Hand-over after the visit to the regional water utility

They want an outdoor security patrol robot for unmanned treatment works. Guards now drive between sites at night; the robot should patrol, show the control room what it sees, and warn people by light and voice. They buy by open tender, so every figure will be checked at acceptance. We plan 100 a year.

**Site**
- Gates are 800 mm wide, and paths 1.2 m wide, where it must turn round without tearing the turf.
- There are 100 mm kerbs and 20° grass banks.
- It patrols at 5 km/h or more, for 4 hours between charges.
- Weather: IP55, −10 to +40 °C.

**Size and load**
- It travels in a van: at most 950 mm long, 1.4 m high when lowered, and 90 kg.
- The tender asks for a chassis rated for 200 kg, for later equipment and for people who sit on it.

**Seeing**
- Day, night and thermal cameras.
- The view must turn 150° to each side and tilt 25° up and down. It must rise by 200 mm on patrol, to 1.1 m or more, to see over parked cars.

**Dock (existing, 48 V)**
- Two contacts, 64 mm between centres and 165 mm above the ground.
- Their arm is 120 mm wide, reaches out 180 mm, and lies between 130 and 190 mm above the ground.

**Safety and upkeep**
- It stops when its front touches someone or when a button is hit, and stays stopped until reset by hand. A guard must then be able to push it away.
- Their fitters change a wheel or the battery without taking off the body.

**Money**
The tender ceiling is about EUR 45,000 each, which leaves us EUR 28,000 works cost. There is EUR 20,000 for tooling in all.

**Our side**
We are a sheet-metal and machine shop. Our deburring tumbler takes nothing longer than 300 mm; longer edges cost hand work.

---

**What the ground asks of the wheels**

I allow 80 kg for the robot. On the 20° bank it needs 80 × 9.81 × sin 20° = 268 N, and about 20 N for rolling. With 200 kg aboard, six wheels carry 458 N each.

The 1.2 m path decides the steering. Six fixed wheels that skid round would drag the four corner tyres sideways: 0.8 × 131 N × 0.265 m × 4 = 111 N m. That takes about 4.5 N m at every wheel, and it tears the turf. So each wheel steers 90° each way. To turn on the spot the corner wheels stand at 43°.

Four 250 mm wheels would take kerbs better. Turned sideways inside an 800 mm gate, their track could be 550 mm at most. That leaves 50 mm between the tyre and a 200 mm wide tub, too little for sprung arms. Six 140 mm wheels on a 570 mm track leave 115 mm. I accept that they are weaker on kerbs.

A gearbox beside so small a wheel would add to what the steering has to swing, so the motor sits in the hub: direct drive, rated 4.5 N m, 13 N m peak. The bank needs 290 N × 0.07 m / 6 = 3.4 N m. At 227 rpm the robot does 6 km/h. A spring-applied brake of 14 N m shares the hub.

**Steering and springing**

The kingpin stands over the middle of the tyre, so wheel load doesn't turn it. Scrub on the spot, fully laden, is about 0.8 × 458 N × 0.02 m = 7 N m; the servo gives 12 N m peak. A side force of 366 N at the ground, 170 mm below the lower bearing, bends the kingpin with 62 N m. At 20 mm outside and 10 mm bore that is 85 MPa, or some 255 with the notch of its sharp shoulder; 42CrMo4 bears about 400 in fatigue. The bore carries the motor's wires up the steering axis, where they only twist.

Two parallel arms keep the kingpin upright through 77 mm of travel. They are 3 mm S355 channels, laser-cut, bent and reamed in line. Laden, the lower arm bends with 458 N × 73 mm = 33 N m at the dampers. Its two 27 mm cheeks alone then see 46 of S355's 355 MPa, which leaves room for shocks. A welded plate closes it against twist. Soft coils suit the empty robot, but would bottom under 200 kg, so each damper also holds a progressive bump spring.

**A tub below, covers above**

The 12 kg battery is the heaviest single piece, so it lies lowest, in a bent 5052 tub 140 mm above the ground. Brackets milled from 6061 bolt to the tub's walls against steel backing plates. A pan above it carries the drives and the power board. Four posts hold a 6 mm deck for the computer, the control board and the neck.

The tooling money decides the skin. One injection mould for a shell the size of the head would probably take all of it. So hull and turret are faceted 5052 sheet, laser-cut and bent. The rear pack is vacuum-formed ASA over cheap tools, drafted 3° from its seam. The curved head and the small hoods are sintered PA12, which needs no tool. Tyre and neck boot need simple moulds, the boot's with a core. Of the bent sheet, only tub, hull pan, hull cover, turret and neck base outgrow the tumbler; nose and lidar pedestal are separate pieces that fit it.

The pack overhangs the charging plates by about 146 mm, so the dock's 180 mm arm still reaches them.

**Raising the view**

A telescopic column would lift the cameras straight, but needs long overlapping guides, a wiper and a moving cable loop, and I would have to buy it. Two folding links come off our own laser and brake, so I expect them to cost less. Each is 165 mm long and swings from 11° to 72°: 2 × 165 × (sin 72° − sin 11°) = 251 mm.

Rods keep the elbow upright. A pair of 40-tooth gears makes the upper link mirror the lower, so the head rises plumb. The upper link loads them with about 7 N m, or 233 N at the teeth. On a 9 mm face of module 1.5 that is about 45 MPa.

With 4 kg at the top and 3 kg at the elbow, the actuator must push about 310 N in the lower half of the lift. It is limited to 440 N, and its screw holds without power. It uses 45 of its 50 mm stroke.

Pan and tilt each use a small stepper and a 5:1 toothed belt: 0.42 × 5 = 2.1 N m peak. A 2.5 kg head with its weight 50 mm ahead of the tilt axis needs 1.2 N m. The tilt motor has a brake, because the head is nose-heavy.

**Power, stopping and cables**

The battery holds 48 V × 35 Ah = 1.68 kWh. Two relays in series feed the drives. The bumper's safety edge and the two channels of the stop button hold them in, and the first relay needs the reset button after any stop. A key frees the brakes for pushing as long as it is held, while the drives' power stages stay dead. Computer and radio stay live, so the control room still sees.

Each wheel's loom leaves the kingpin's housing through a gland and loops freely to a sealed socket on the sloping belly, out of the rain. The head's harness follows the neck links, parts at a plug in the lower one, and passes a slip ring in the pan spindle.

**Putting it together, and getting back in**

The six wheel stations are built on the bench and bolted to the tub. Then come battery, front plate, bumper, pan, electrics and deck, the rear plate, the neck base, the covers, and last the neck and head. Signs and a door in the pack close the openings through which the looms are threaded.

A wheel comes off with four M5 screws and one plug. Behind the rear plate's six screws, the battery draws out by its handle once its chock is off and its straps are slack. For the drives, the upper body must come off its posts.

**Check against the hand-over note**

The changes asked for below aren't in the model that follows. Struts, rear prop, safety scanner, key circuit, battery heater, pan spindle, levelling rods, the springs for later equipment, its weight limit on banks and the answer on kerbs hold up its release.

- Gate: met. 660 mm with straight wheels, about 710 mm with them turned.
- Turning: met. The bumper's corners sweep a circle of about 1.01 m. Wear on turf is to be tested.
- Length: met, 832 mm over bumper and rear probes.
- Lowered height: met, 1.27 m at the aerials with the worst tilt.
- Mass: not shown. The 80 kg are an allowance; pieces and changes must be added up against 90 kg, then weighed.
- Lift: met, 251 mm. The zoom lens reaches 1.25 m.
- Speed: met by motor rating, 6 km/h.
- Bank: met unladen by motor torque, 3.4 of 4.5 N m; grip on wet grass is to be tested. With 200 kg aboard it is missed as a steady climb, at nearly 12 N m; how long the motors and their plugs bear that must be worked out, and the weight of later equipment on banks limited to suit. A 30° slope would exceed the continuous rating.
- Kerb: to be tested dry, missed wet. The kerb is higher than the axle, so the front tyres must climb by grip while four wheels push. That takes a friction of about 0.7, so a dry kerb. We must ask the utility whether it will lay ramps; if not, the running gear must be laid out anew, as wheels large enough for a wet kerb don't fit this one.
- 200 kg: to be tested as equipment on the tub, missed for people who sit on the covers. The bump springs carry it with little over 10 mm of wheel travel left. The rating is for the tub; what the 2 mm covers bear when someone sits on them isn't worked out. Struts must lead a sitter's weight from turret, hull top and pack to deck and tub; they are to be worked out and load-tested. The pack reaches 175 mm behind the rear axle, but from about 80 × 265 / 200 = 106 mm behind it, 200 kg tip the robot backward. A rear prop, or a lid that nobody can sit on, must be worked out.
- Four hours: to be tested. At an estimated 300 W the battery lasts 5.6 hours.
- IP55: to be tested. Fans move air through the hull, so the two in the belly are hooded, all three are potted, and the boards are to be varnished, but for their sockets.
- Temperature: missed for charging in frost, otherwise to be tested. The acrylic signs have 4 mm holes for 2.9 mm screws, so they can grow on the aluminium. Lithium-ion cells mustn't be charged below 0 °C, so the battery needs a heater, which isn't in the model yet.
- Cameras: met, with a day, a night and a thermal one in the head.
- Light and voice: strobes, flashers and two speakers are drawn; their reach is to be tested.
- Pan: met, 170° each way.
- Tilt: missed in one region. It is 30° each way, but with the neck less than three quarters up and the head turned beyond 100° the controller holds it to 15° down, or the chin would meet the neck. A longer pan spindle must lift the chin 25 mm clear of the neck; its length is to be worked out, within the 130 mm left under the height limit.
- Dock: met unladen, missed with 200 kg aboard. The plates stand at the given places, but the full load would sink them by about 25 mm. Later equipment must therefore come with stiffer springs that hold the plates at the dock's height; they are to be worked out.
- Stop, reset and pushing: provided for in the circuit, to be tested; pushing is missed while the wheels stand crossed. From 6 km/h it needs about 180 mm to stop, but the safety edge is 15 mm deep. One deep enough would make the robot longer than 950 mm, so a scanner that slows it near people must be worked out. The steering is dead too, so the key must also let crossed wheels straighten.
- Wheel and battery changes: met, with the body on.
- Cost and tooling: not costed. Sheet covers, the folding neck, formed pack and sintered head serve them.

Two weak spots remain at the neck. The levelling rods' shanks keep 25 mm from the lower link, enough for a finger, but their eyes come within 21 mm. Their pivots must move out until the eyes keep 25 mm too; their place is to be worked out over the whole lift, together with the actuator and its boot. The lowered chin clears the top bracket by less than 2 mm, so nobody should reach in there while it moves. The longer spindle must open that gap to 25 mm as well.

design.py (build123d, millimetres) builds the pieces and their assembly, and ends with product, the parts list, where each made piece names the folder of its shop programs. Its other words: bodies: what moves as one, the first standing still; joins: how the copies of a body hold; joints: a tree, each at 0 in the pose drawn; stops: copies that meet at the end of a range; loops: pins that close a linkage; couples: gears, screws, belts and cables; rolls: how it runs on the floor; springs: their two ends; order: each copy with the way it comes from, and how far; show: about six seconds of the product at work; along: threaded on before the wire is fixed; slings: cloth or cord fast to two bodies; bends: pressed aside as the other moves; carries: the load of its use; yearly: how many are made in a year; spec: the ratings, loads, sizes and flows of such a product; drives: what moves each axis; tools: tool points with their payload; harnesses: wires and cables with their ends, holds and runs, cut to length. Part 1 of 6:

FILE: design.py
"""Outdoor security patrol robot: six steered, sprung motor wheels, a faceted body, a folding neck and a pan-tilt head.

+x is the robot's left, -y its front. Body panels share the body's datum; all other pieces have their own.
"""

import functools
import math

from build123d import *


X, Y, Z = Vector(1, 0, 0), Vector(0, 1, 0), Vector(0, 0, 1)
SIDES = (-1, 1)

# Fasteners
GLAND_THREAD = 16  # M16 x 1.5
PITCH = {3: 0.5, 4: 0.7, 5: 0.8, 6: 1, GLAND_THREAD: 1.5}
CLEAR = {3: 3.4, 4: 4.5, 5: 5.5, 6: 6.6}
CAP_HEAD = {3: (5.5, 2.5), 4: (7, 3), 5: (8.5, 4), 6: (10, 5)}  # ISO 4762: head, key
BUTTON_HEAD = {3: (5.7, 1.65, 2), 4: (7.6, 2.2, 2.5), 5: (9.5, 2.75, 3), 6: (10.5, 3.3, 4)}  # ISO 7380: head, height, key
CLINCH = {3: (4.2, 6.3, 1.5), 4: (5.4, 7.9, 2), 5: (6.4, 8.7, 2), 6: (8.7, 11, 4)}  # self-clinching nuts: hole, body, height
WASHERS = {4: (4.3, 9, 1), 5: (5.3, 30, 1.5), 6: (6.4, 18, 1.6), 10: (10.5, 30, 2.5)}  # bore, outside, thickness
TAPPING_D, TAPPING_PILOT = 2.9, 2.3
LEAD_IN = 0.5
MOUNT_SIDE, MOUNT_H, PASSAGE_D = 19, 5, 28  # tie mounts and bushed cable passages
BEND_RADIUS = {2: 2, 3: 4, 4: 5}  # inside radius by sheet thickness
SEAM_GAP = 0.4
SKIN, PLATE = 2, 3

# Pivots: 8 mm pins in flanged bushes 8 x 10, with DIN 6799 clips
PIN_HOLE, PIN_D, PIN_LAND, PIN_HEAD, PIN_HEAD_H, PIN_TIP = 8, 7.95, 8.04, 12, 2, 2.5
BUSH_OD, BUSH_FLANGE, BUSH_FLANGE_T = 10, 15, 1
CLIP_GROOVE, CLIP_T, CLIP_SLOT = 6, 0.7, 0.8
END_PLAY = 0.2
FORK_PLAY = 0.4  # on each side, between a bush's flange and a bent cheek
BEARING_6804, BEARING_6902, BEARING_688 = (20, 23.8, 32, 7), (15, 19.2, 28, 7), (8, 10.6, 16, 5)  # bore, inner ring, outside, width
BEARING_FIT = 0.01  # outer rings are pressed into N6 seats; inner rings slide on g6 journals, so no fitting force passes the balls
JOURNAL_R, SEAT_R, END_JOURNAL_R, END_SEAT_R = (d / 2 for bore, _, outside, _ in (BEARING_6804, BEARING_6902) for d in (bore - BEARING_FIT, outside - BEARING_FIT))
BEARING_6004 = (20, 27, 42, 12)  # 5 kN static: a kingpin bears 1.3 kN at its axle
KINGPIN_SEAT_R = (BEARING_6004[2] - BEARING_FIT) / 2
CIRCLIP_GROOVE, CIRCLIP_T, CIRCLIP_SLOT = 19, 1.2, 1.3  # DIN 471, 20 mm

# Motor wheel: z runs outward from the middle of the tyre
WHEEL_R, TYRE_HALF, TYRE_SEAT_R, TREAD_BLOCKS, TREAD_DEPTH = 70, 28, 52, 30, 2
HUB_MOUTH, HUB_CAP, HUB_BORE_R = -30, 44, 46
HUB_SCREWS, HUB_SCREW_R = 6, 49
STATOR_R, STATOR_FROM, STATOR_TO, STATOR_SLOTS, MAGNET_POLES = 39.5, -14, 12, 18, 20
STATOR_TOOTH_W = 5.5
INNER_BEARING_AT, OUTER_BEARING_AT, WIRE_HOLE_AT, BRAKE_FACE, BRAKE_LEAD_R = -32, 32, -19.5, 17, 15
BRAKE_D, BRAKE_DISCS, BRAKE_HEX, BRAKE_POCKET_R, BRAKE_POCKET_FLOOR = 79, (32.8, 37.3), 34, 41, 40.5
PLUG_D, PLUG_NOSE, PLUG_DEPTH, PLUG_ELBOW, PLUG_LEG = 12, 9, 10, 7, 18  # sealed push-pull plugs of the wheel looms and the neck
AXLE_END, AXLE_SOCKET_L, BELLY_SOCKET_H = -53, 14, 6
AXLE_FACE, FLANGE_T, FLANGE_SCREW_R, PILOT_D = -44, 6, 16, 16
AXLE_PROFILE = [(5, AXLE_END + AXLE_SOCKET_L), (PLUG_D / 2, AXLE_END + AXLE_SOCKET_L), (PLUG_D / 2, AXLE_END, 0.5),
                (7.98, AXLE_END, 0.5), (7.98, AXLE_FACE), (21, AXLE_FACE, 0.5), (21, AXLE_FACE + FLANGE_T, 0.5), (11, AXLE_FACE + FLANGE_T),
                (11, INNER_BEARING_AT, 0.3), (JOURNAL_R, INNER_BEARING_AT), (JOURNAL_R, -22), (9.5, -21), (9.5, STATOR_FROM), (8.5, STATOR_FROM),
                (8.5, OUTER_BEARING_AT, 0.3), (END_JOURNAL_R, OUTER_BEARING_AT), (END_JOURNAL_R, 39.5, 0.5), (0, 39.5), (0, -11), (5, -14)]
HUB_COVER_FACE, HUB_SPIGOT = -36, INNER_BEARING_AT + BEARING_6804[3]
O_RING, O_RING_GROOVE = (89, 1.5), (89.7, -28.5, -26.5)  # squeezed by 23%
HUB_COVER_PROFILE = [(14, HUB_COVER_FACE, 0.5), (53, HUB_COVER_FACE, 0.5), (53, HUB_MOUTH), (45.97, HUB_MOUTH), (45.97, HUB_SPIGOT, 0.5),
                     (SEAT_R, HUB_SPIGOT, 0.5), (SEAT_R, INNER_BEARING_AT), (14, INNER_BEARING_AT)]
HUB_SHELL_PROFILE = [(HUB_BORE_R, HUB_MOUTH, 0.5), (TYRE_SEAT_R, HUB_MOUTH, 0.5), (TYRE_SEAT_R, TYRE_HALF), (54, TYRE_HALF), (54, 31, 1), (49, 31),
                     (49, HUB_CAP - 1, 3), (39, HUB_CAP - 1), (38, HUB_CAP), (0, HUB_CAP), (0, 41), (11, 41), (11, 39), (END_SEAT_R, 39), (END_SEAT_R, OUTER_BEARING_AT, 0.5), (43, OUTER_BEARING_AT),
                     (43, STATOR_TO + 1, 0.5), (HUB_BORE_R, STATOR_TO + 1)]

# Steering: x runs outward from the kingpin, z up from the ground
TRACK, AXLE_PITCH, STEER_LIMIT, STEER_POSE = 570, 265, 90, 45
CARRIER_HALF, CARRIER_BACK, CARRIER_TOP, CARRIER_ARM, CARRIER_KNEE, CARRIER_THROAT = 22, -54, 162, 15, 28, 12
WIRE_CHANNEL, WIRE_CHANNEL_DEPTH, P_CLIP_Z, P_CLIP_BORE, P_CLIP_REACH = 10, 10, 118, 4.8, 10
KINGPIN_BEARINGS, KINGPIN_WINDOW, KINGPIN_WEB, KINGPIN_TOP = (170, 207), (224, 246), 4, 258
KINGPIN_PROFILE = [(5, CARRIER_TOP - 2.5, 1), (7.98, CARRIER_TOP - 2.5, 0.5), (7.98, CARRIER_TOP), (21, CARRIER_TOP, 0.5), (21, CARRIER_TOP + FLANGE_T, 0.5),
                   (12.5, CARRIER_TOP + FLANGE_T), (12.5, KINGPIN_BEARINGS[0]), (JOURNAL_R, KINGPIN_BEARINGS[0]), (JOURNAL_R, 222), (9.5, 223.5),
                   (9.5, KINGPIN_TOP, 0.5), (5, KINGPIN_TOP, 0.5)]
KEY_W, KEY_REACH = 3, 6.4  # DIN 6885 for a 10 mm shaft
SILL_BUSH_L, SILL_BUSH_RISE = 12, 2
UPRIGHT_HALF, UPRIGHT_BOTTOM, UPRIGHT_TOP, UPRIGHT_REACH, WIRE_EXIT_Z = 27, 169, 260, 45, 238
UPRIGHT_BACK, UPRIGHT_FRONT = -20, 26
UPRIGHT_RELIEF, SERVO_RING_D, SERVO_RING_H, SERVO_PILOT = 43, 45, 4, 32  # the upper bearing drops through the relief to its seat
SERVO_BACK, SERVO_FRONT, SERVO_HALF, SERVO_H, SERVO_EAR = -25, 31, 17, 53, 4
SERVO_SCREWS = [(x, y) for x in (-33, 39) for y in (-9, 9)]

# Suspension: x runs outward from the robot's middle
LUG_HALF, LUG_R = 16, 10
ARM_ROOT_X, ARM_ROOT_Z, ARM_SPAN, ARM_RISE, ARM_SPACING, ARM_SWING = 118, 160, 132, 20, 42, 17
ARM_LENGTH, ARM_ANGLE = math.hypot(ARM_SPAN, ARM_RISE), math.degrees(math.atan2(ARM_RISE, ARM_SPAN))
ARM_HALF = LUG_HALF + BUSH_FLANGE_T + FORK_PLAY + PLATE
ARM_DAMPER = (60, -42)  # along and across the lower arm
TOWER_X, TOWER_Z = 184, 252
BRACKET_SCREWS = [(y, z) for y in (-8, 8) for z in (178, 240)]
DAMPER_OFFSET, DAMPER_EYE, DAMPER_SEAT, RETAINER_T, DAMPER_PIN_D = 40, 10, 18, 4, 10.03
SPRING_OD, SPRING_WIRE, SPRING_COILS, SPRING_FREE = 24, 2.6, 12, 110
BUMP_D, BUMP_LENGTH = 16, 31  # a progressive second spring from 3 mm of bump on: it checks pitch, and carries the payload with 13 mm of travel left
ARM_WEB, ARM_PLATE = (26, 108), (16, 112)

# Chassis
TUB_HALF, TUB_END, TUB_BOTTOM, TUB_TOP, TUB_FLANGE = 100, 290, 140, 266, 132
FRONT = -TUB_END - PLATE
END_SCREWS = [(s * 78, z) for s in SIDES for z in (158, 194, 230)]
TUB_MOUTH, TUB_ROOF_Y = 71, 247  # half the way through the end frames, and where the roof begins under the pan
END_PLATE = [(TUB_HALF, TUB_BOTTOM, 7), (TUB_HALF, TUB_TOP - SEAM_GAP, 3), (-TUB_HALF, TUB_TOP - SEAM_GAP, 3), (-TUB_HALF, TUB_BOTTOM, 7)]
GUARD_D, GUARD_X, GUARD_Z, GUARD_BEND, GUARD_LEGS, GUARD_TURN = 14, 76, 252, 24, (42, 141, 20), 50
GUARD_ROOT, GUARD_RIB_T = 24, 4  # behind the plate
BUMPER_LENGTH, BUMPER_SIZE, BUMPER_WALL, BUMPER_Y, BUMPER_Z, BUMPER_ARM_X, BUMPER_ARM_T = 654, 20, 2, -360, 137, 60, 10
EDGE_DEPTH, EDGE_WALL = 15, 2.5
EDGE_LEAD_X, EDGE_LEAD_Z, EDGE_LEAD_HOLE = 20, 153, 8
BUMPER_SCREW_X, BUMPER_SCREWS = 80, (-276, -165)
BATTERY_SIZE, BATTERY_Y, STRAP_YS, STRAP_SCREW_Z = (140, 430, 105), -20, (-130, 90), 228
STRAP_LIFT = 2  # with their screws slackened, the straps rise in slots and free the battery
CHOCK_T, CHOCK_SCREWS, PAD_T, PAD_GAP = 10, [(s * 35, 9) for s in SIDES], 3, 2  # foam pads and strips, free and squeezed
CONTACT_X, CONTACT_Z, CONTACT_SIZE, CONTACT_PITCH, INSULATOR_SIZE = 32, 165, (50, 24), 30, (144, 36, 5)
CONTACT_BUSH_D, CONTACT_BUSH_L, RING_TERMINAL_T = 8, 7, 0.8
CONTACT_BUSH_SHANK = INSULATOR_SIZE[2] + 0.5  # it reaches the plate through the thickest sheet; sealant fills the room under the flange
CONTACT_BUSH_PROFILE = [(CLEAR[4] / 2, 0), (CONTACT_BUSH_D / 2, 0, 0.3), (CONTACT_BUSH_D / 2, CONTACT_BUSH_SHANK), (6, CONTACT_BUSH_SHANK), (6, CONTACT_BUSH_L), (CLEAR[4] / 2, CONTACT_BUSH_L)]
ISOLATOR_AT, ISOLATOR_HOLE = (0, 222), 22.3
POST_SIZE, POSTS = 20, [(sx * 118, sy * 140) for sx in SIDES for sy in SIDES]

# Hull and turret: plans give the left half, from front to back
HULL_TOP, HULL_SKIRT, BELLY = 455, 325, 58
HULL_PLAN = [(146, FRONT), (184, -273), (238, 180), (120, 262)]
HULL_OPENING = (152, -182, 203)  # half width, front, back; the turret's air returns here, behind the deck
FLOOR_Z = TUB_TOP + PLATE
DECK_T, DECK_TOP = 6, HULL_TOP - SKIN
SKIRT_SCREW_X, SKIRT_SCREW_Z = 76, 283
GLAND_YS, GLAND_PITCH, SPEAKER_Y, FAN_Y = (-178, -98, 164), 30, -20, 88
FAN_HOLE, FAN_CLEAR, HOOD_HALF, HOOD_H, HOOD_EAR = 4.3, 5.2, 33.5, 20, 38  # a 60 mm fan's own holes, and those for its screws
TURRET_FOOT, SHOULDER_Z, ROOF_Z = HULL_TOP + PAD_GAP, 543, 650
TURRET_PLAN = [(90, -245), (170, -205), (170, 157), (80, 211)]
ROOF_PLAN = [(72, -170), (132, -140), (132, 100), (62, 142)]
CLEAT_YS, CLEAT_X, CLEAT_SCREW_Z = (-185, 135), 153, 474
SIGN_SIZE, SIGN_Y, SIGN_Z = (462, 96), -50, 402
SIGN_SCREW_HOLE = 4  # lets the acrylic grow and shrink on the aluminium
HATCHES, HATCH_H = ((-85, 160), (80, 100)), 56  # behind each sign, as y and length
HATCH_GASKET, HATCH_GASKET_W = (378, HATCH_H + 14), 5
NAME_PLATE_SIZE, NAME_PLATE_Y = (176, 76), -30
REFLECTOR_SIZE, REFLECTOR_Y, REFLECTOR_Z = (352, 16, 1.5), -24, 530
STROBE_SIZE, STROBE_Y, STROBE_Z, STROBE_PITCH = (164, 30, 10), -88, 503, 140
SONAR_HOLE, SONAR_SIDE_YS, SONAR_SIDE_Z, SONAR_FRONT = 19, (-254, -105, 126), 340, (100, 325)
CHEEK_OUTLINE = [(84, 455, 3), (84, 206, 3), (96, 206, 3), (141, 285, 20), (141, 455, 3)]
NOSE_HALF, NOSE_Y, NOSE_BOTTOM, NOSE_BROW, NOSE_TOP = 66, -318, 167, 425, 447
NOSE_WINDOW, NOSE_WINDOW_Z = (76, 34), 398
PEDESTAL_HALF, PEDESTAL_TOP, PEDESTAL_FOOT, PEDESTAL_BROW, PEDESTAL_BACK = 48, 560, -288, -260, -178
LIDAR_Y, LIDAR_SCREW_R = -218, 26
VISOR_HALF, VISOR_FRONT, VISOR_Z, VISOR_SCREW = 90, -262, (584, 610), (62, 628)
LIDAR_H, VISOR_NOTCH = 39, 7  # the notch ends so far behind the lidar's axis
LAMP_AT, LAMP_R, LAMP_AXIS = (152, -258), 33, 55
STOP_AT, STOP_HOLE = (-94, 88), 22.3
SWITCH_D, SWITCH_DEPTH, SWITCH_Z, TURRET_SCREW_Z, REAR_SCREW, SMALL_CLIP_BORE = 12, 20, 518, 566, (48, 636), 2.6
COLLAR_Y, COLLAR_SIZE, COLLAR_CORNER, COLLAR_H, COLLAR_LIP = -4, (106, 172), 30, 34, 14
COLLAR_FLOOR, BOOT_BACK, BOOT_WALL, BOOT_CUFF, BOOT_STRETCH = 10, 48, 1.5, 8, 1
BOOT_FOLDS, BOOT_STEP = [(23, -49, 43), (19, -43, 36), (23, -47, 43), (19, -43, 36), (23, -46, 42), (19, -42, 34)], 5.5  # its bore as half width, front and back
ACTUATOR_BARRELS = ((33, 0), (34, -35))  # screw tube and motor, as diameter and offset
COLLAR_SCREWS = [(s * 20, COLLAR_Y + e * 74) for s in SIDES for e in SIDES]

# Pack: corners of the core that its rounding wraps, as half width, back and height
PACK_ROUND, PACK_WALL, PACK_SEAM, PACK_DRAFT = 40, 3, 312, 3
PACK_ROWS = [(192, 400, 330), (192, 400, 490), (142, 322, 662)]
PACK_PILLARS = [(s * 85, z) for s in SIDES for z in (350, 430)]
PACK_SONAR_X, PACK_SONAR_Y, PACK_SONAR_Z = 140, 368, 430
PACK_PASSAGES, PILLAR_D = [(s * 85, 390) for s in SIDES], 12
PACK_PASSAGE_D = PASSAGE_D + 1  # the bushings snap into the hull and pass the pack with play
SHORT_PILLARS, PACK_SEAT_Y, PACK_DRAIN = [(s * 80, 625) for s in SIDES], 374, 4
GASKET_T, GASKET_GAP, WASHER_T, WASHER_GAP = 6, 4, 1.5, 1.3  # seals, free and squeezed
PACK_LAP, PACK_FRONT_ROUND = 10, PACK_ROUND - PACK_WALL - GASKET_GAP  # each half runs so far past the seam, the lid outside
SNOUT_D, SNOUT_HOLE, SNOUT_L, SNOUT_SEAL = 20, 21, 22, 32  # the air sensor's probe
DOOR_Z, DOOR_SIZE, DOORWAY, DOOR_SCREW_PITCH = 391, (136, 116), (112, 104, 12), (124, 84)  # an arm's way from the pack to the fuses

# Neck: places are (y, z)
NECK_FOOT, NECK_LINK, NECK_POSE, NECK_RANGE = (-25, 755), 165, 52, (11, 72)
LEVEL_OFFSET, ROD_OFFSET, ROD_WAIST = (38, 22), (36, 42), 9  # the rods' shanks and the lower link stay 25 apart over the whole lift (ISO 13854, finger)
NECK_HALF = 44
LINK_HALF = NECK_HALF - PLATE - BUSH_FLANGE_T - FORK_PLAY
LINK_END, LINK_WEB, ROD_END, REAR_WEB = 17, (22, 125), 9, (25, 150)
LINK_SLOT, LINK_SLOT_AT, LINK_GUARD_SCREWS = (44, 5), (100, 5), [(80, -9), (120, -9)]
LINK_GUARD = [(52, 0, 3), (132, 0, 3), (135, -15), (148, -30), (148, -40, 3), (34, -40, 2), (48, -22)]
GEAR_MODULE, GEAR_TEETH, GEAR_W, GEAR_BACKLASH, GEAR_SCREW_R, GEAR_SCREW_COUNT = 1.5, 40, 9, 0.1, 11.5, 8
ELBOW_SPAN = GEAR_MODULE * GEAR_TEETH  # the two links stay 26 apart with the neck right down (ISO 13854, finger)
ACTUATOR_FOOT, ACTUATOR_LEVER, ACTUATOR_SHUT, ACTUATOR_EYE = (14, 611), 60, 155, 20
NECK_FRONT, NECK_BACK, NECK_FOOT_HALF = -55, 24, 70
NECK_PASSAGE, NECK_CABLE_X = (-18, 500), 27
NECK_PLUG, PLUG_CLIP_H = (20, 100), 8  # on the lower link's web
NECK_SCREWS = [(s * 60, y) for s in SIDES for y in (-32, 14)]
FASCIA_SIZE, FASCIA_SCREWS = (76, 101), (50, 82)
DEPTH_CAMERA_Z, DEPTH_CAMERA_PITCH, DEPTH_SOCKET_X = 764, 45, -8

# Pan and tilt: z from the platform on top of the neck, y from the pan axis
PLATFORM_RISE, PAN_OFFSET, PAN_POSE, PAN_LIMIT = 40, 5, -15, 170
PLATFORM_FRONT, PLATFORM_TONGUE, PLATFORM_CORNER = -44, 50, 9  # its front corners are cut away for the lowered chin
PAN_HOUSING_L, PAN_SCREW_R, PAN_STOP_R, PAN_FINGER_Z = 27, 25, 36, 2.6
PAN_HOUSING_PROFILE = [(SEAT_R, 0, 0.5), (19.9, 0, 0.5), (19.9, -PLATE), (30, -PLATE, 0.5), (30, -9, 0.5), (20, -9), (20, -PAN_HOUSING_L, 0.5),
                       (SEAT_R, -PAN_HOUSING_L, 0.5), (SEAT_R, 7 - PAN_HOUSING_L), (14, 7 - PAN_HOUSING_L), (14, -7), (SEAT_R, -7)]
YOKE_Z, YOKE_T, YOKE_HALF, YOKE_SCREW_R, TILT_Z = 49, 4, 36, 15.5, 87
SPINDLE_BORE, SPINDLE_FOOT, SLIP_RING_L, SLIP_RING_FLATS, SLIP_RING_OUTLET = 12.5, -47, 32, 5, (0, 5, -8.5)
SPINDLE_PROFILE = [(SPINDLE_BORE / 2, SPINDLE_FOOT, 1), (JOURNAL_R, SPINDLE_FOOT, 0.5), (JOURNAL_R, 0), (11.5, 0), (11.5, YOKE_Z - FLANGE_T), (19.5, YOKE_Z - FLANGE_T, 0.5), (19.5, YOKE_Z, 0.5),
                   (8.9, YOKE_Z), (8.9, YOKE_Z + 3, 0.5), (SPINDLE_BORE / 2, YOKE_Z + 3, 1)]
SHELF_Z, SHELF_SCREWS, BELT_GUARD_SCREW = -51, [(-62, -68), (-38, -68)], (-57, -40)
BELT_PITCH, BELT_W, BELT_CENTRES, BELT_SINK, SMALL_TEETH, LARGE_TEETH = 2, 6, 47.6, 0.25, 16, 80  # GT2, 200 long
BELT_PLANE = 15.5  # from the motor's face
NEMA_SIDE, NEMA_HOLES, NEMA_PILOT = 42.3, 31, 22  # NEMA 17
TILT_POSE, TILT_LIMIT, TILT_MOTOR_ANGLE = 12, 30, 35

# Head, about the tilt axis: rows are y, half width, chin, crown
HEAD_ROWS = [(-165, 62, -44, 60), (-110, 78, -48, 71), (-55, 85, -48, 79), (0, 86, -48, 84), (55, 80, -40, 86), (110, 64, -8, 86)]
HEAD_SEAM, HEAD_WALL, SKIRT_R, SKIRT_BORE, SKIRT_SWEEP, COWL_R = 22, 2.5, 65, 117, 81, 56
COWL_STEM, COWL_RIM, COWL_SEAL, COWL_SEAL_Z = 28, 33, (85, 100, 3), -38  # the seal as bore, outside and height
HEAD_GASKET_T, HEAD_GASKET_GAP = 1.5, 1
HEAD_SCREWS = [(s * x, y) for s in SIDES for x, y in ((69, -62), (50, 88))]
HEAD_SCREW_HOLE = 3.8  # takes up the shrinkage of two sintered shells
CRADLE_HALF, CRADLE_FACE, CRADLE_FLOOR = 58, -110, -41
CRADLE_SCREWS = [(s * 40, y) for s in SIDES for y in (-98, -80)]
ZOOM_Z, ZOOM_WINDOW, EYE_X, EYE_Z, EYE_WINDOW = -10, 46, 22, 39, 22
BEACON_AT, EAR_AT, AERIAL_AT, AERIAL_LENGTH = (44, 2), (-42, 2), (68, 42), 200
CHIN_VENT, CHIN_VENT_Z, SKIRT_RIB_W = (-50, -118), -50, 8


# ---------------------------------------------------------------- Sketches and features

def ring_of(radius, count, z=0, start=45):
    """Places evenly spaced round the z axis."""
    return [X.rotate(Axis.Z, start + 360 * k / count) * radius + Z * z for k in range(count)]


def grid(width, height, z=0):
    """The four corners of a centred rectangle."""
    return [Vector(sx * width / 2, sy * height / 2, z) for sx in SIDES for sy in SIDES]


def spot(frame, point):
    """A point of a frame, in the frame's parent."""
    return (frame * Pos(Vector(point))).position


def heading(frame, way):
    """A direction of a frame, in the frame's parent."""
    return spot(frame, way) - frame.position


def facing(point, way, along=None):
    """The frame at a point whose z points one way."""
    return Plane(Vector(point), x_dir=along, z_dir=way).location


def rounded(points, radii):
    """A flat outline through points in space, with a radius at each corner."""
    edges, ends = [], []
    for k, (p, radius) in enumerate(zip(points, radii)):
        back, on = (points[k - 1] - p).normalized(), (points[(k + 1) % len(points)] - p).normalized()
        half = math.radians(back.get_angle(on)) / 2
        ends.append((p + back * (radius / math.tan(half)), p + on * (radius / math.tan(half))))
        if radius:
            edges.append(Edge.make_three_point_arc(ends[k][0], p + (back + on).normalized() * (radius / math.sin(half) - radius), ends[k][1]))
        edges.append(k)
    lines = {k: (ends[k][1], ends[(k + 1) % len(ends)][0]) for k in range(len(ends))}
    return Wire([Edge.make_line(*lines[e]) if isinstance(e, int) else e for e in edges if not isinstance(e, int) or (lines[e][0] - lines[e][1]).length > 1e-5])


def outline(points, plane=Plane.XY):
    """A sketch from (u, v) or (u, v, corner radius)."""
    return Face(rounded([plane.from_local_coords(p[:2]) for p in points], [p[2] if len(p) > 2 else 0 for p in points]))


def both_halves(half):
    """A symmetric outline from its +x half."""
    return [*half, *[(-p[0], *p[1:]) for p in reversed(half)]]


def chamfered(profile):
    """The corners of a turned profile of (r, z) or (r, z, chamfer)."""
    points = []
    for k, p in enumerate(profile):
        for q in (profile[k - 1], profile[(k + 1) % len(profile)]) if len(p) > 2 else ():
            share = p[2] / math.dist(p[:2], q[:2])
            points.append((p[0] + (q[0] - p[0]) * share, p[1] + (q[1] - p[1]) * share))
        points += [p] * (len(p) == 2)
    return points


def half_section(profile):
    """The sketch that is revolved about z."""
    return outline(chamfered(profile), Plane.XZ)


def rod(d, start, way, length):
    return Solid.make_cylinder(d / 2, length, Plane(Vector(start), z_dir=way))


def block(x, y, z):
    """A box between the limits given on each axis."""
    return Solid.make_box(*(abs(b - a) for a, b in (x, y, z)), Plane((min(x), min(y), min(z))))


def annulus(bore, outside, z0, z1):
    return Solid.revolve(half_section([(bore / 2, z0), (outside / 2, z0), (outside / 2, z1), (bore / 2, z1)]), 360, Axis.Z)


def holes(d, depth, mouths, way, frame=Location()):
    """Plain holes in the piece being built."""
    add([rod(d, spot(frame, p), heading(frame, way), depth) for p in mouths], mode=Mode.SUBTRACT)


def blind_threads(d, depth, mouths, way):
    """Tapped holes, drilled three pitches deeper than the thread."""
    holes(d, depth, mouths, way)
    holes(d - PITCH[d], depth + 3 * PITCH[d], mouths, way)


def opening(width, height, corner, frame, depth):
    """A window with round corners, cut from a frame's face into the piece being built."""
    sketch = outline([(sx * width / 2, sy * height / 2, corner) for sx, sy in ((-1, -1), (1, -1), (1, 1), (-1, 1))], Plane(frame))
    extrude(sketch, amount=depth, dir=heading(frame, -Z), mode=Mode.SUBTRACT)


def folded(t, outside, *facets):
    """Sheet metal through the sharp outlines of its facets, as (x, y, z) or (x, y, z, corner radius).

    The metal lies behind the first facet, which looks toward outside. Each further facet is bent from an earlier one
    along its own first edge. Edges that meet without a bend are a seam, with a relief at its root.
    """
    corners = [[Vector(p[:3]) for p in facet] for facet in facets]
    edges = [list(zip(c, c[1:] + c[:1])) for c in corners]
    spins = [sum((a.cross(b) for a, b in e), Vector()).normalized() for e in edges]
    inward = [[spin.cross(b - a).normalized() for a, b in e] for spin, e in zip(spins, edges)]

    def mates(k, i):
        a, b = edges[k][i]
        along = (b - a).normalized()
        return [(j, n) for j in range(len(facets)) if j != k for n, edge in enumerate(edges[j]) if all((p - a).cross(along).length < 0.01 for p in edge)
                and max((p - a).dot(along) for p in edge) > 0.1 and min((p - b).dot(along) for p in edge) < -0.1]

    normals, setback, seams, bends = [outside], {}, set(), []
    for k in range(1, len(facets)):
        j, i = mates(k, 0)[0]
        angle, axis = (-inward[j][i]).get_angle(inward[k][0]), inward[k][0].cross(inward[j][i]).normalized()
        radius = BEND_RADIUS[t] + t if inward[k][0].dot(normals[j]) < 0 else -BEND_RADIUS[t]
        normals.append(normals[j].rotate(Axis((0, 0, 0), axis), angle))
        setback[j, i] = setback[k, 0] = abs(radius) * math.tan(math.radians(angle) / 2)
        bends.append((j, i, k, angle, axis, radius))
    for k, i in [(k, i) for k in range(len(facets)) for i in range(len(edges[k])) if (k, i) not in setback]:
        for j, _ in mates(k, i):
            setback[k, i] = t * math.tan(math.radians(normals[k].get_angle(normals[j])) / 2) + SEAM_GAP / 2
            seams.add((k, i))

    def trimmed(k, i):
        i, h = i % len(corners[k]), (i - 1) % len(corners[k])
        m, n = inward[k][h], inward[k][i]
        c = m.dot(n)
        return corners[k][i] + ((m - n * c) * setback.get((k, h), 0) + (n - m * c) * setback.get((k, i), 0)) / (1 - c * c)

    solids = [Solid.extrude(Face(rounded([trimmed(k, i) for i in range(len(facet))], [p[3] if len(p) > 3 else 0 for p in facet])), normals[k] * -t)
              for k, facet in enumerate(facets)]
    for j, i, k, angle, axis, radius in bends:
        start, along = trimmed(j, i), (corners[k][1] - corners[k][0]).normalized()
        low, high = sorted((0, (trimmed(j, i + 1) - start).dot(along)))
        low = max(low, (trimmed(k, 0) - start).dot(along)) + t * ((k, len(corners[k]) - 1) in seams)
        high = min(high, (trimmed(k, 1) - start).dot(along)) - t * ((k, 1) in seams)
        a, b, down = start + along * low, start + along * high, normals[j] * -t
        solids.append(Solid.revolve(Face(Wire.make_polygon([a, b, b + down, a + down])), angle, Axis(a - normals[j] * radius, axis)))
    return solids[0].fuse(*solids[1:], tol=1e-4).clean()


def channel(t, half, cheek, web, other=None):
    """A U across x: two cheeks of outline (y, z), joined by a web between two points of the outline's first edge."""
    (y0, z0), (y1, z1) = web
    return folded(t, -X, [(-half, *p) for p in cheek], [(-half, y0, z0), (-half, y1, z1), (half, y1, z1), (half, y0, z0)], [(half, *p) for p in other or cheek])


def link_channel(half, length, end, web, t=PLATE):
    """A channel link along y, with round ends about its two pivots and its web on top."""
    top = end + BEND_RADIUS[PLATE] + PLATE
    cheek = [(-end, top, end), (length + end, top, end), (length + end, -end, end), (-end, -end, end)]
    return channel(t, half, cheek, [(y, top) for y in web])


def cross_holes(d, places, half):
    """Holes along x through both cheeks, at (y, z)."""
    holes(d, 2 * half, [(-half, y, z) for y, z in places], X)


# ---------------------------------------------------------------- Places that several pieces share

def hull_x(y):
    """Half the hull's width along its tapering side."""
    (x0, y0), (x1, y1) = HULL_PLAN[1:3]
    return x0 + (x1 - x0) * (y - y0) / (y1 - y0)


def hull_side(side, y, z):
    along = Vector(hull_x(1) - hull_x(0), side, 0).normalized()
    return facing((side * hull_x(y), y, z), along.cross(Z), along)


def belly_edge(side, y, upper):
    """A point on the lower or upper edge of the pan's sloping side."""
    return Vector(side * (hull_x(y) - (SKIN + 0.5 if upper else BELLY)), y, HULL_SKIRT + 1 if upper else TUB_TOP)


def belly(side, y):
    """The frame in the middle of the pan's sloping side, looking out."""
    low, high = belly_edge(side, y, False), belly_edge(side, y, True)
    along = (belly_edge(side, y + side, False) - low).normalized()
    return facing((low + high) / 2, along.cross(high - low), along)


def turret_side(side, y, z):
    return facing((side * TURRET_PLAN[1][0], y, z), X * side, Y * side)


def turret_slope(way, offset, z):
    """A frame on the turret's slope that looks along +-X or +-Y, so far off its middle."""
    foot, top = (max(Vector(x, y).dot(way) for x, y in both_halves(plan)) for plan in (TURRET_PLAN, ROOF_PLAN))
    rise, along = way * (top - foot) + Z * (ROOF_Z - SHOULDER_Z), Z.cross(way)
    return facing(way * foot + Z * SHOULDER_Z + rise * ((z - SHOULDER_Z) / rise.Z) + along * offset, along.cross(rise), along)


def turret_corner(side, share, z):
    """A frame on the wall or slope of one of the turret's rear corners, such a share of its width from the side."""
    (a, b), (c, _) = ([Vector(side * x, y, level) for x, y in plan[2:]] for plan, level in ((TURRET_PLAN, SHOULDER_Z), (ROOF_PLAN, ROOF_Z)))
    rise, along = c - a if z > SHOULDER_Z else Z, (b - a) * side
    return facing(a + (b - a) * share + rise * ((z - SHOULDER_Z) / rise.Z), along.cross(rise), along)


def in_neck(place, angle=0):
    return Pos(0, *place) * Rot(angle, 0, 0)


def polar(start, length, angle):
    return start[0] + length * math.cos(math.radians(angle)), start[1] + length * math.sin(math.radians(angle))


def damper_foot(swing=0):
    """The dampers' lower pin as (x, z), with the arms swung up so far."""
    return polar(polar((ARM_ROOT_X, ARM_ROOT_Z), ARM_DAMPER[0], ARM_ANGLE + swing), ARM_DAMPER[1], ARM_ANGLE + swing + 90)


DAMPER_SHUT, DAMPER_LENGTH, DAMPER_OPEN = (math.dist((TOWER_X, TOWER_Z), damper_foot(swing)) for swing in (ARM_SWING, 0, -ARM_SWING))
SPRING_FITTED = DAMPER_LENGTH - 2 * DAMPER_SEAT
ELBOW_LOW = polar(NECK_FOOT, NECK_LINK, NECK_POSE)
ELBOW_HIGH = (ELBOW_LOW[0], ELBOW_LOW[1] + ELBOW_SPAN)
NECK_TOP = polar(ELBOW_HIGH, NECK_LINK, 180 - NECK_POSE)
ROD_FOOT, ROD_TOP = ((y + ROD_OFFSET[0], z - ROD_OFFSET[1]) for y, z in (NECK_FOOT, ELBOW_LOW))
REAR_FOOT, REAR_TOP = ((y + LEVEL_OFFSET[0], z + LEVEL_OFFSET[1]) for y, z in (ELBOW_HIGH, NECK_TOP))
ACTUATOR_TOP = polar(NECK_FOOT, ACTUATOR_LEVER, NECK_POSE)
PAN_BASE = Pos(0, NECK_TOP[0] + PAN_OFFSET, NECK_TOP[1] + PLATFORM_RISE)
PAN = PAN_BASE * Rot(0, 0, PAN_POSE)
YOKE = PAN * Pos(0, 0, TILT_Z)
HEAD = YOKE * Rot(TILT_POSE, 0, 0)
TILT_MOTOR = facing((YOKE_T - YOKE_HALF, *polar((0, 0), BELT_CENTRES, TILT_MOTOR_ANGLE)), -X, -Y)

SIGNS = [hull_side(s, SIGN_Y, SIGN_Z) for s in SIDES]
SIGN_SCREWS = [Vector(k * 100, s * (SIGN_SIZE[1] / 2 - 8)) for k in range(-2, 3) for s in SIDES]
NAME_PLATES = [turret_slope(X * s, s * NAME_PLATE_Y, (SHOULDER_Z + ROOF_Z) / 2) for s in SIDES]
NAME_PLATE_SCREWS = grid(NAME_PLATE_SIZE[0] - 16, NAME_PLATE_SIZE[1] - 16)
STROBES = [turret_side(s, STROBE_Y, STROBE_Z) for s in SIDES]
STROBE_SCREWS = [Vector(s * STROBE_PITCH / 2, 0) for s in SIDES]
SIDE_SONARS = [hull_side(s, y, SONAR_SIDE_Z) for s in SIDES for y in SONAR_SIDE_YS]
FRONT_SONARS = [facing((s * SONAR_FRONT[0], FRONT - PLATE, SONAR_FRONT[1]), -Y, X) for s in SIDES]
GAUGE = turret_slope(Y, 0, 592)
SWITCHES = {piece: turret_corner(s, 0.25, SWITCH_Z) for s, piece in zip(SIDES, ("Reset button", "Release key"))}
TURRET_SCREWS = [turret_corner(s, 0.55, TURRET_SCREW_Z) for s in SIDES] + [turret_slope(Y, -s * REAR_SCREW[0], REAR_SCREW[1]) * Rot(0, 0, 90) for s in SIDES]
VISOR_SEATS = [turret_slope(-Y, s * VISOR_SCREW[0], VISOR_SCREW[1]) for s in SIDES]
PACK_FRONT, PACK_BACK = HULL_PLAN[3][1], PACK_ROWS[0][1] + PACK_ROUND
PACK_SONARS = [*(Pos(s * PACK_ROWS[0][0], PACK_SEAM, PACK_SONAR_Z) * Rot(0, 0, s * PACK_DRAFT) * facing((s * PACK_ROUND, PACK_SONAR_Y - PACK_SEAM, 0), X * s, Y * s) for s in SIDES),
               *(facing((s * PACK_SONAR_X, PACK_BACK, PACK_SONAR_Z), Y, -X) for s in SIDES)]
DOOR, DOOR_SCREWS = facing((0, PACK_FRONT + PACK_WALL, DOOR_Z), Y, -X), grid(*DOOR_SCREW_PITCH)
FAN_DEPTH, FAN_SCREWS, SPEAKER_SCREWS = 25, grid(50, 50), grid(42, 42)
HOOD_SCREWS = [Vector(s * HOOD_EAR, 0) for s in SIDES]

# Cased units: length, width, height, and the sockets on the lid as plug, x, y
CASES = {
    "Wheel drive": ((150, 96, 31), {"supply": ("XT30 2", 0, 30), "bus in": ("JST PH 4", -16, -30), "bus out": ("JST PH 4", 16, -30),
                                    "right motor": ("MR30 3", -58, 12), "right sensors": ("DF11 2x5", -58, -10),
                                    "left motor": ("MR30 3", 58, 12), "left sensors": ("DF11 2x5", 58, -10)}),
    "Converter": ((74, 74, 32), {"in": ("XT30 2", -18, 20), "out": ("Mini-Fit 2x2", 18, 20)}),
    "Computer": ((190, 116, 44), {"supply": ("Mini-Fit 2x2", -82, 10), "control": ("USB-A", -66, -42), "depth": ("USB-A", -28, -30), "net": ("RJ45", 74, 0)}),
    "Network switch": ((110, 56, 26), {"supply": ("JST XH 2", -44, 14), "computer": ("RJ45", 42, -10), "router": ("RJ45", 21, -10), "head": ("JST GH 4", 0, 14),
                                       "far lidar": ("RJ45", -21, -10), "near lidar": ("RJ45", -42, -10)}),
    "Inertial unit": ((36, 30, 16), {"bus": ("JST GH 4", 0, 0)}),
    "Far lidar": ((88, 69, 76), {"net": ("RJ45", 0, -20)}),
    "Router": ((110, 80, 28), {"net": ("RJ45", -30, -22), "air": ("JST GH 4", 30, -22)}),
    "Air sensor": ((44, 44, 22), {"bus": ("JST GH 4", 0, -10)}),
}
SOCKETS = {"XT30 2": (10.2, 5.2, 6), "XT60 2": (15.5, 5.6, 8), "MR30 3": (11.7, 5.5, 6), "JST PH 4": (9.8, 4.5, 4.5), "JST PH 6": (13.8, 4.5, 4.5), "DF11 2x5": (12, 5, 4.5),
           "JST XH 2": (7.3, 5.7, 5), "JST GH 2": (3.8, 4.2, 3), "JST GH 4": (6.2, 4.2, 3), "JST GH 6": (8.8, 4.2, 3), "Mini-Fit 2x2": (9.6, 9.6, 9),
           "USB-A": (12, 4.5, 12), "RJ45": (11.7, 5.6, 13)}  # clear mouth between the contacts, and depth
CASE_FOOT, CASE_FOOT_T, SOCKET_RISE = 14, 3.5, 3
DRIVES = [Pos(0, y, FLOOR_Z) for y in (-232, -54, 166)]
CONVERTERS = [Pos(s * 53, -143, FLOOR_Z) for s in SIDES]
COMPUTER = Pos(0, 118, DECK_TOP)
SWITCH = Pos(112, -18, DECK_TOP) * Rot(0, 0, 90)
INERTIAL_UNITS = [Pos(-112, y, DECK_TOP) for y in (-62, -26)]
DECK_FAN = Pos(-115, 25, DECK_TOP)  # lifts the right fan's fresh air into the turret and over the computer
FAR_LIDAR = Pos(0, -250, DECK_TOP - DECK_T) * Rot(180, 0, 0)
PACK_UNITS = {kind: facing((x, PACK_FRONT + PACK_WALL, 520), Y, -X) for kind, x in (("Router", 45), ("Air sensor", -85))}
BOARD_T, BOARD_RISE, STANDOFF_THREAD = 1.6, 7, 5.5
POWER_BOARD, POWER_BOARD_SIZE = Pos(0, 56, FLOOR_Z + BOARD_RISE), (180, 116)
CONTROL_BOARD, CONTROL_BOARD_SIZE = Pos(0, -138, DECK_TOP + BOARD_RISE), (210, 76)
DECK_PASSAGES = {"link": (0, -78), "lidar": (64, -78), "right": (-128, -110), "left": (128, -110), "computer": (-130, 80), "router": (130, 80)}
BATTERY_PASSAGE, BUMPER_PASSAGE = (-45, 232), (72, 232)


def case_thread(kind):
    """Units on the 3 mm pan take M3, so that the thread is one diameter deep."""
    return 3 if kind in ("Wheel drive", "Converter") else 4


def case_screws(kind, z=0):
    """The holes in a cased unit's feet: two on a small one, else four."""
    length, width, _ = CASES[kind][0]
    return grid(length + CASE_FOOT, width - 20, z) if width > 90 else [Vector(s * (length + CASE_FOOT) / 2, 0, z) for s in SIDES]


def board_screws(size, z=0):
    """Six holes: at the corners, and in the middle of the long sides."""
    x, y = size[0] / 2 - 5, size[1] / 2 - 5
    return grid(2 * x, 2 * y, z) + [Vector(0, s * y, z) if x > y else Vector(s * x, 0, z) for s in SIDES]


# ---------------------------------------------------------------- Motor wheel

def make_tyre():
    with BuildPart() as tyre:
        section = [(TYRE_SEAT_R, -TYRE_HALF), (WHEEL_R - 3, -TYRE_HALF, 12), (WHEEL_R, -6, 40), (WHEEL_R, 6, 40), (WHEEL_R - 3, TYRE_HALF, 12), (TYRE_SEAT_R, TYRE_HALF)]
        revolve(outline(section, Plane.XZ), Axis.Z)
        for side in SIDES:  # staggered grooves on both sides of a centre rib
            floor = [(WHEEL_R + 1, 3), (WHEEL_R - TREAD_DEPTH, 3), (WHEEL_R - 2 * TREAD_DEPTH, 20), (TYRE_SEAT_R + 6, TYRE_HALF + 1), (WHEEL_R + 1, TYRE_HALF + 1)]
            groove = Solid.extrude(outline([(r, side * z) for r, z in floor], Plane.XZ.offset(1.5)), Y * 3)
            with PolarLocations(0, TREAD_BLOCKS, start_angle=(2 + side) * 90 / TREAD_BLOCKS):
                add(groove, mode=Mode.SUBTRACT)
    return tyre.part


def make_hub_shell():
    with BuildPart() as shell:
        revolve(half_section(HUB_SHELL_PROFILE), Axis.Z)
        with BuildSketch(Plane.XY.offset(OUTER_BEARING_AT)):  # the brake's discs float on this hexagon
            Circle(BRAKE_POCKET_R)
            RegularPolygon(BRAKE_HEX / 2, 6, major_radius=False, mode=Mode.SUBTRACT)
        extrude(amount=BRAKE_POCKET_FLOOR - OUTER_BEARING_AT, mode=Mode.SUBTRACT)
        blind_threads(3, 8, ring_of(HUB_SCREW_R, HUB_SCREWS, HUB_MOUTH), Z)
    return shell.part


def make_hub_cover():
    with BuildPart() as cover:
        revolve(half_section(HUB_COVER_PROFILE), Axis.Z)
        add(annulus(O_RING_GROOVE[0], 2 * HUB_BORE_R, *O_RING_GROOVE[1:]), mode=Mode.SUBTRACT)
        holes(CLEAR[3], HUB_MOUTH - HUB_COVER_FACE, ring_of(HUB_SCREW_R, HUB_SCREWS, HUB_COVER_FACE), Z)
    return cover.part


def make_axle():
    """The seat of stator and brake is knurled; it is drawn smooth."""
    with BuildPart() as axle:
        revolve(half_section(AXLE_PROFILE), Axis.Z)
        add(annulus(CIRCLIP_GROOVE, 22, HUB_SPIGOT, HUB_SPIGOT + CIRCLIP_SLOT), mode=Mode.SUBTRACT)
        holes(5, FLANGE_T, ring_of(FLANGE_SCREW_R, 4, AXLE_FACE), Z)
        holes(7.5, 11, [(-11, 0, WIRE_HOLE_AT)], X)  # the leads of motor and brake enter the bore here
    return axle.part


# ---------------------------------------------------------------- Steering

def make_wheel_carrier():
    under = CARRIER_TOP - CARRIER_ARM
    with BuildPart() as carrier:
        side = [(CARRIER_HALF, CARRIER_TOP), (CARRIER_BACK, CARRIER_TOP, CARRIER_KNEE), (CARRIER_BACK, WHEEL_R - CARRIER_HALF),
                (AXLE_FACE, WHEEL_R - CARRIER_HALF), (AXLE_FACE, under, CARRIER_THROAT), (CARRIER_HALF, under)]
        extrude(outline(side, Plane.XZ), amount=CARRIER_HALF, both=True)
        plan = [(CARRIER_BACK, -CARRIER_HALF), (CARRIER_HALF, -CARRIER_HALF, CARRIER_HALF), (CARRIER_HALF, CARRIER_HALF, CARRIER_HALF), (CARRIER_BACK, CARRIER_HALF)]
        extrude(outline(plan), amount=CARRIER_TOP, dir=Z, mode=Mode.INTERSECT)
        back = both_halves([(CARRIER_HALF, WHEEL_R - CARRIER_HALF, CARRIER_HALF), (CARRIER_HALF, CARRIER_TOP)])
        extrude(outline(back, Plane.YZ), amount=-CARRIER_BACK, both=True, mode=Mode.INTERSECT)
        holes(PILOT_D, WIRE_CHANNEL_DEPTH, [(0, 0, CARRIER_TOP)], -Z)
        add(block((CARRIER_BACK, 0), (-WIRE_CHANNEL / 2, WIRE_CHANNEL / 2), (CARRIER_TOP - WIRE_CHANNEL_DEPTH, CARRIER_TOP)), mode=Mode.SUBTRACT)
        holes(CLEAR[5], CARRIER_ARM, ring_of(FLANGE_SCREW_R, 4, CARRIER_TOP), -Z)
        axle = facing((CARRIER_BACK, 0, WHEEL_R), X, Y)
        holes(PILOT_D, AXLE_FACE - CARRIER_BACK, [(0, 0, 0)], Z, axle)
        holes(CLEAR[5], AXLE_FACE - CARRIER_BACK, ring_of(FLANGE_SCREW_R, 4), Z, axle)
        holes(4, AXLE_FACE - CARRIER_BACK, [(CARRIER_BACK, P_CLIP_REACH, P_CLIP_Z)], X)
    return carrier.part


KINGPIN_GROOVE = KINGPIN_BEARINGS[1] + BEARING_6004[3]


def make_kingpin():
    with BuildPart() as kingpin:
        revolve(half_section(KINGPIN_PROFILE), Axis.Z)
        add(annulus(CIRCLIP_GROOVE, 22, KINGPIN_GROOVE, KINGPIN_GROOVE + CIRCLIP_SLOT), mode=Mode.SUBTRACT)
        holes(5, FLANGE_T, ring_of(FLANGE_SCREW_R, 4, CARRIER_TOP), Z)
        add(block((-11, KINGPIN_WEB), (-11, 11), KINGPIN_WINDOW), mode=Mode.SUBTRACT)  # the wires leave here at any steering angle
        # Two opposite keyways: whichever way the window looks, the servo stands at mid travel with the wheel straight
        add(block((-KEY_W / 2, KEY_W / 2), (-KEY_REACH, KEY_REACH), (KINGPIN_WINDOW[1], KINGPIN_TOP)), mode=Mode.SUBTRACT)
    return kingpin.part


UPRIGHT_PIVOTS = [(ARM_ROOT_X + ARM_SPAN - TRACK / 2, ARM_ROOT_Z + ARM_RISE + k * ARM_SPACING) for k in (0, 1)]

def make_upright():
    low, high = KINGPIN_BEARINGS
    seat, width, relief, mouth = KINGPIN_SEAT_R, BEARING_6004[3], UPRIGHT_RELIEF / 2, SERVO_RING_D / 2
    with BuildPart() as upright:
        web = [(-UPRIGHT_REACH, UPRIGHT_BOTTOM, 11), (UPRIGHT_FRONT, UPRIGHT_BOTTOM), (UPRIGHT_FRONT, UPRIGHT_TOP - 14, 9),
               (UPRIGHT_REACH, UPRIGHT_TOP - 14, 3), (UPRIGHT_REACH, UPRIGHT_TOP), (-UPRIGHT_REACH, UPRIGHT_TOP, 3)]
        extrude(outline(web, Plane.XZ), amount=LUG_HALF, both=True)
        add(block((UPRIGHT_BACK, UPRIGHT_FRONT), (-UPRIGHT_HALF, UPRIGHT_HALF), (UPRIGHT_BOTTOM, UPRIGHT_TOP)))
        bore = [(0, UPRIGHT_BOTTOM), (seat + LEAD_IN, UPRIGHT_BOTTOM), (seat, UPRIGHT_BOTTOM + LEAD_IN), (seat, low + width), (seat - 2, low + width), (seat - 2, high),
                (seat, high), (seat, high + width), (relief, high + width + LEAD_IN), (relief, UPRIGHT_TOP - SERVO_RING_H), (mouth, UPRIGHT_TOP - SERVO_RING_H),
                (mouth, UPRIGHT_TOP - LEAD_IN), (mouth + LEAD_IN, UPRIGHT_TOP), (0, UPRIGHT_TOP)]
        revolve(half_section(bore), Axis.Z, mode=Mode.SUBTRACT)
        holes(BUSH_OD, 2 * LUG_HALF, [(x, -LUG_HALF, z) for x, z in UPRIGHT_PIVOTS], Y)
        holes(GLAND_THREAD, 2 * UPRIGHT_HALF, [(0, -UPRIGHT_HALF, WIRE_EXIT_Z)], Y)  # a gland on one side, a plug on the other
        blind_threads(4, 9, [(x, y, UPRIGHT_TOP) for x, y in SERVO_SCREWS], -Z)
    return upright.part


SERVO_RING_PROFILE = [(SERVO_PILOT / 2, 0), (SERVO_RING_D / 2 - 0.03, 0, 0.3), (SERVO_RING_D / 2 - 0.03, SERVO_RING_H), (SERVO_PILOT / 2, SERVO_RING_H)]


def make_servo_ring():
    """Shuts the upright over its bearings and centres the servo."""
    with BuildPart() as ring:
        revolve(half_section(SERVO_RING_PROFILE), Axis.Z)
    return ring.part


# ---------------------------------------------------------------- Suspension

def make_suspension_bracket():
    with BuildPart() as bracket:
        front = ARM_ROOT_X + LUG_R
        side = [(TUB_HALF, ARM_ROOT_Z - LUG_R), (front, ARM_ROOT_Z - LUG_R, LUG_R), (front, TOWER_Z - 24, 9), (TOWER_X - 10, TOWER_Z - LUG_R, 20),
                (TOWER_X + LUG_R, TOWER_Z - LUG_R, LUG_R), (TOWER_X + LUG_R, TOWER_Z + LUG_R, LUG_R), (TUB_HALF, TOWER_Z + LUG_R, 5)]
        extrude(outline(side, Plane.XZ), amount=LUG_HALF, both=True)
        pivots = [(ARM_ROOT_X, ARM_ROOT_Z), (ARM_ROOT_X, ARM_ROOT_Z + ARM_SPACING), (TOWER_X, TOWER_Z)]
        holes(BUSH_OD, 2 * LUG_HALF, [(x, -LUG_HALF, z) for x, z in pivots], Y)
        blind_threads(6, 15, [(TUB_HALF, y, z) for y, z in BRACKET_SCREWS], X)
    return bracket.part


def make_backing_plate():
    """Spreads the pull of a bracket's bolts over the tub's wall."""
    with BuildPart() as plate:
        side = both_halves([(LUG_HALF + 1, TUB_BOTTOM + 8, 3), (LUG_HALF + 1, TUB_TOP - 8, 3)])
        extrude(outline(side, Plane.YZ.offset(TUB_HALF - PLATE)), amount=PLATE, dir=-X)
        holes(CLEAR[6], PLATE, [(TUB_HALF - PLATE, y, z) for y, z in BRACKET_SCREWS], -X)
    return plate.part


def suspension_arm():
    with BuildPart() as arm:
        add(link_channel(ARM_HALF, ARM_LENGTH, LUG_R, ARM_WEB))
        cross_holes(PIN_HOLE, [(0, 0), (ARM_LENGTH, 0)], ARM_HALF)
    return arm.part


def make_lower_arm():
    return suspension_arm()


def make_arm_plate():
    """Welded between the lower arm's cheeks, it closes the channel against twist."""
    with BuildPart() as plate:
        extrude(outline(both_halves([(ARM_HALF - PLATE, y) for y in ARM_PLATE]), Plane.XY.offset(-LUG_R)), amount=PLATE, dir=Z)
    return plate.part


def make_upper_arm():
    """It is fitted web down, so that its cheeks pass on both sides of the damper tower."""
    return suspension_arm()


def make_damper_lug():
    """Welded under each cheek of the lower arm."""
    along, across = ARM_DAMPER
    with BuildPart() as lug:
        side = [(along + 36, -LUG_R), (along + 8, across - LUG_R, LUG_R), (along - 8, across - LUG_R, LUG_R), (along - 46, -LUG_R)]
        extrude(outline(side, Plane.YZ), amount=PLATE / 2, both=True)
        cross_holes(BUSH_OD, [ARM_DAMPER], PLATE)
    return lug.part


PIVOT_GRIP = 2 * ARM_HALF + FORK_PLAY + END_PLAY  # the clip goes on beside the widest coated arm
NECK_GRIP, LINK_GRIP = (2 * half + END_PLAY for half in (NECK_HALF, LINK_HALF))
STUB_GRIP = NECK_HALF - LINK_HALF + PLATE + END_PLAY
TILT_GRIP = 2 * CRADLE_HALF + END_PLAY


def pin_profile(grip):
    """A pin with a land under its head that is pressed into a cheek; the clip's groove begins at grip."""
    return [(0, -PIN_HEAD_H), (PIN_HEAD / 2, -PIN_HEAD_H, LEAD_IN), (PIN_HEAD / 2, 0), (PIN_LAND / 2, 0), (PIN_LAND / 2, PLATE - LEAD_IN),
            (PIN_D / 2, PLATE), (PIN_D / 2, grip + PIN_TIP, LEAD_IN), (0, grip + PIN_TIP)]


def headed_pin(grip):
    with BuildPart() as pin:
        revolve(half_section(pin_profile(grip)), Axis.Z)
        add(annulus(CLIP_GROOVE, PIN_HEAD, grip, grip + CLIP_SLOT), mode=Mode.SUBTRACT)
    return pin.part


def make_pivot_pin():
    return headed_pin(PIVOT_GRIP)


def plain_pin_profile(grip):
    return [(0, -PIN_TIP), (PIN_D / 2, -PIN_TIP, LEAD_IN), *pin_profile(grip)[-2:]]


def plain_pin(grip):
    """A long pin from ground bar, with a clip at each end."""
    with BuildPart() as pin:
        revolve(half_section(plain_pin_profile(grip)), Axis.Z)
        add([annulus(CLIP_GROOVE, PIN_HEAD, z, z + CLIP_SLOT) for z in (-CLIP_SLOT, grip)], mode=Mode.SUBTRACT)
    return pin.part


def make_neck_pin():
    return plain_pin(NECK_GRIP)


def make_lever_pin():
    return plain_pin(LINK_GRIP)


def make_stub_pin():
    return headed_pin(STUB_GRIP)


def make_tilt_pin():
    return plain_pin(TILT_GRIP)


DAMPER_SHOULDER, DAMPER_GRIP = DAMPER_OFFSET - DAMPER_EYE / 2 - END_PLAY, DAMPER_OFFSET + DAMPER_EYE / 2 + END_PLAY
DAMPER_PIN_END = [(DAMPER_PIN_D / 2, DAMPER_SHOULDER - 2), (4.8, DAMPER_SHOULDER), (PIN_D / 2, DAMPER_SHOULDER),
                  (PIN_D / 2, DAMPER_GRIP + PIN_TIP, LEAD_IN), (0, DAMPER_GRIP + PIN_TIP)]
DAMPER_PIN_PROFILE = [*[(p[0], -p[1], *p[2:]) for p in reversed(DAMPER_PIN_END)], *DAMPER_PIN_END]


def make_damper_pin():
    with BuildPart() as pin:
        revolve(half_section(DAMPER_PIN_PROFILE), Axis.Z)
        add([annulus(CLIP_GROOVE, PIN_HEAD, s * DAMPER_GRIP, s * (DAMPER_GRIP + CLIP_SLOT)) for s in SIDES], mode=Mode.SUBTRACT)
    return pin.part


def make_spring():
    with BuildPart() as spring:
        with BuildSketch():
            Circle(SPRING_OD / 2)
            Circle(SPRING_OD / 2 - SPRING_WIRE, mode=Mode.SUBTRACT)
        extrude(amount=SPRING_FITTED)
    return spring.part


# ---------------------------------------------------------------- Chassis

TUB_SEAT = TUB_END - WASHER_GAP


def make_tub():
    w, e, low, top = TUB_HALF, TUB_SEAT, TUB_BOTTOM, TUB_TOP - PLATE
    with BuildPart() as tub:
        floor = [(-w, -e, low), (w, -e, low), (w, e, low), (-w, e, low)]
        walls = [[(s * w, -e, low), (s * w, e, low), (s * w, e, top), (s * w, -e, top)] for s in SIDES]
        rims = [[(s * w, -e, top), (s * w, e, top), (s * TUB_FLANGE, e, top, 12), (s * TUB_FLANGE, -e, top, 12)] for s in SIDES]
        add(folded(PLATE, -Z, floor, *walls, *rims))
        for s in SIDES:
            holes(CLEAR[6], PLATE, [(s * w, k * AXLE_PITCH + y, z) for k in (-1, 0, 1) for y, z in BRACKET_SCREWS], X * -s)
            for y in STRAP_YS:
                opening(CLEAR[5] + STRAP_LIFT, CLEAR[5], CLEAR[5] / 2, facing((s * w, y, STRAP_SCREW_Z + STRAP_LIFT / 2), X * s, Z), PLATE)
        holes(CLEAR[6], PLATE, [(x, y, top) for x, y in POSTS], Z)
        holes(CLEAR[5], PLATE, [spot(frame, p) for frame in CHOCKS for p in CHOCK_SCREWS], -Z)
        holes(CLINCH[6][0], PLATE, [(s * BUMPER_SCREW_X, y, low) for s in SIDES for y in BUMPER_SCREWS], Z)
    return tub.part


def frame_doorway(sill):
    """Half the way through an end frame, from the lintel down: it passes the guard bars and the battery."""
    wide, lintel, shoulder = GUARD_X + GUARD_D / 2 + 1, GUARD_Z + GUARD_D / 2 + 1, GUARD_Z - GUARD_D / 2 - 1
    return [(wide, lintel, 4), (wide, shoulder, 4), (TUB_MOUTH, shoulder, 3), (TUB_MOUTH, sill)]
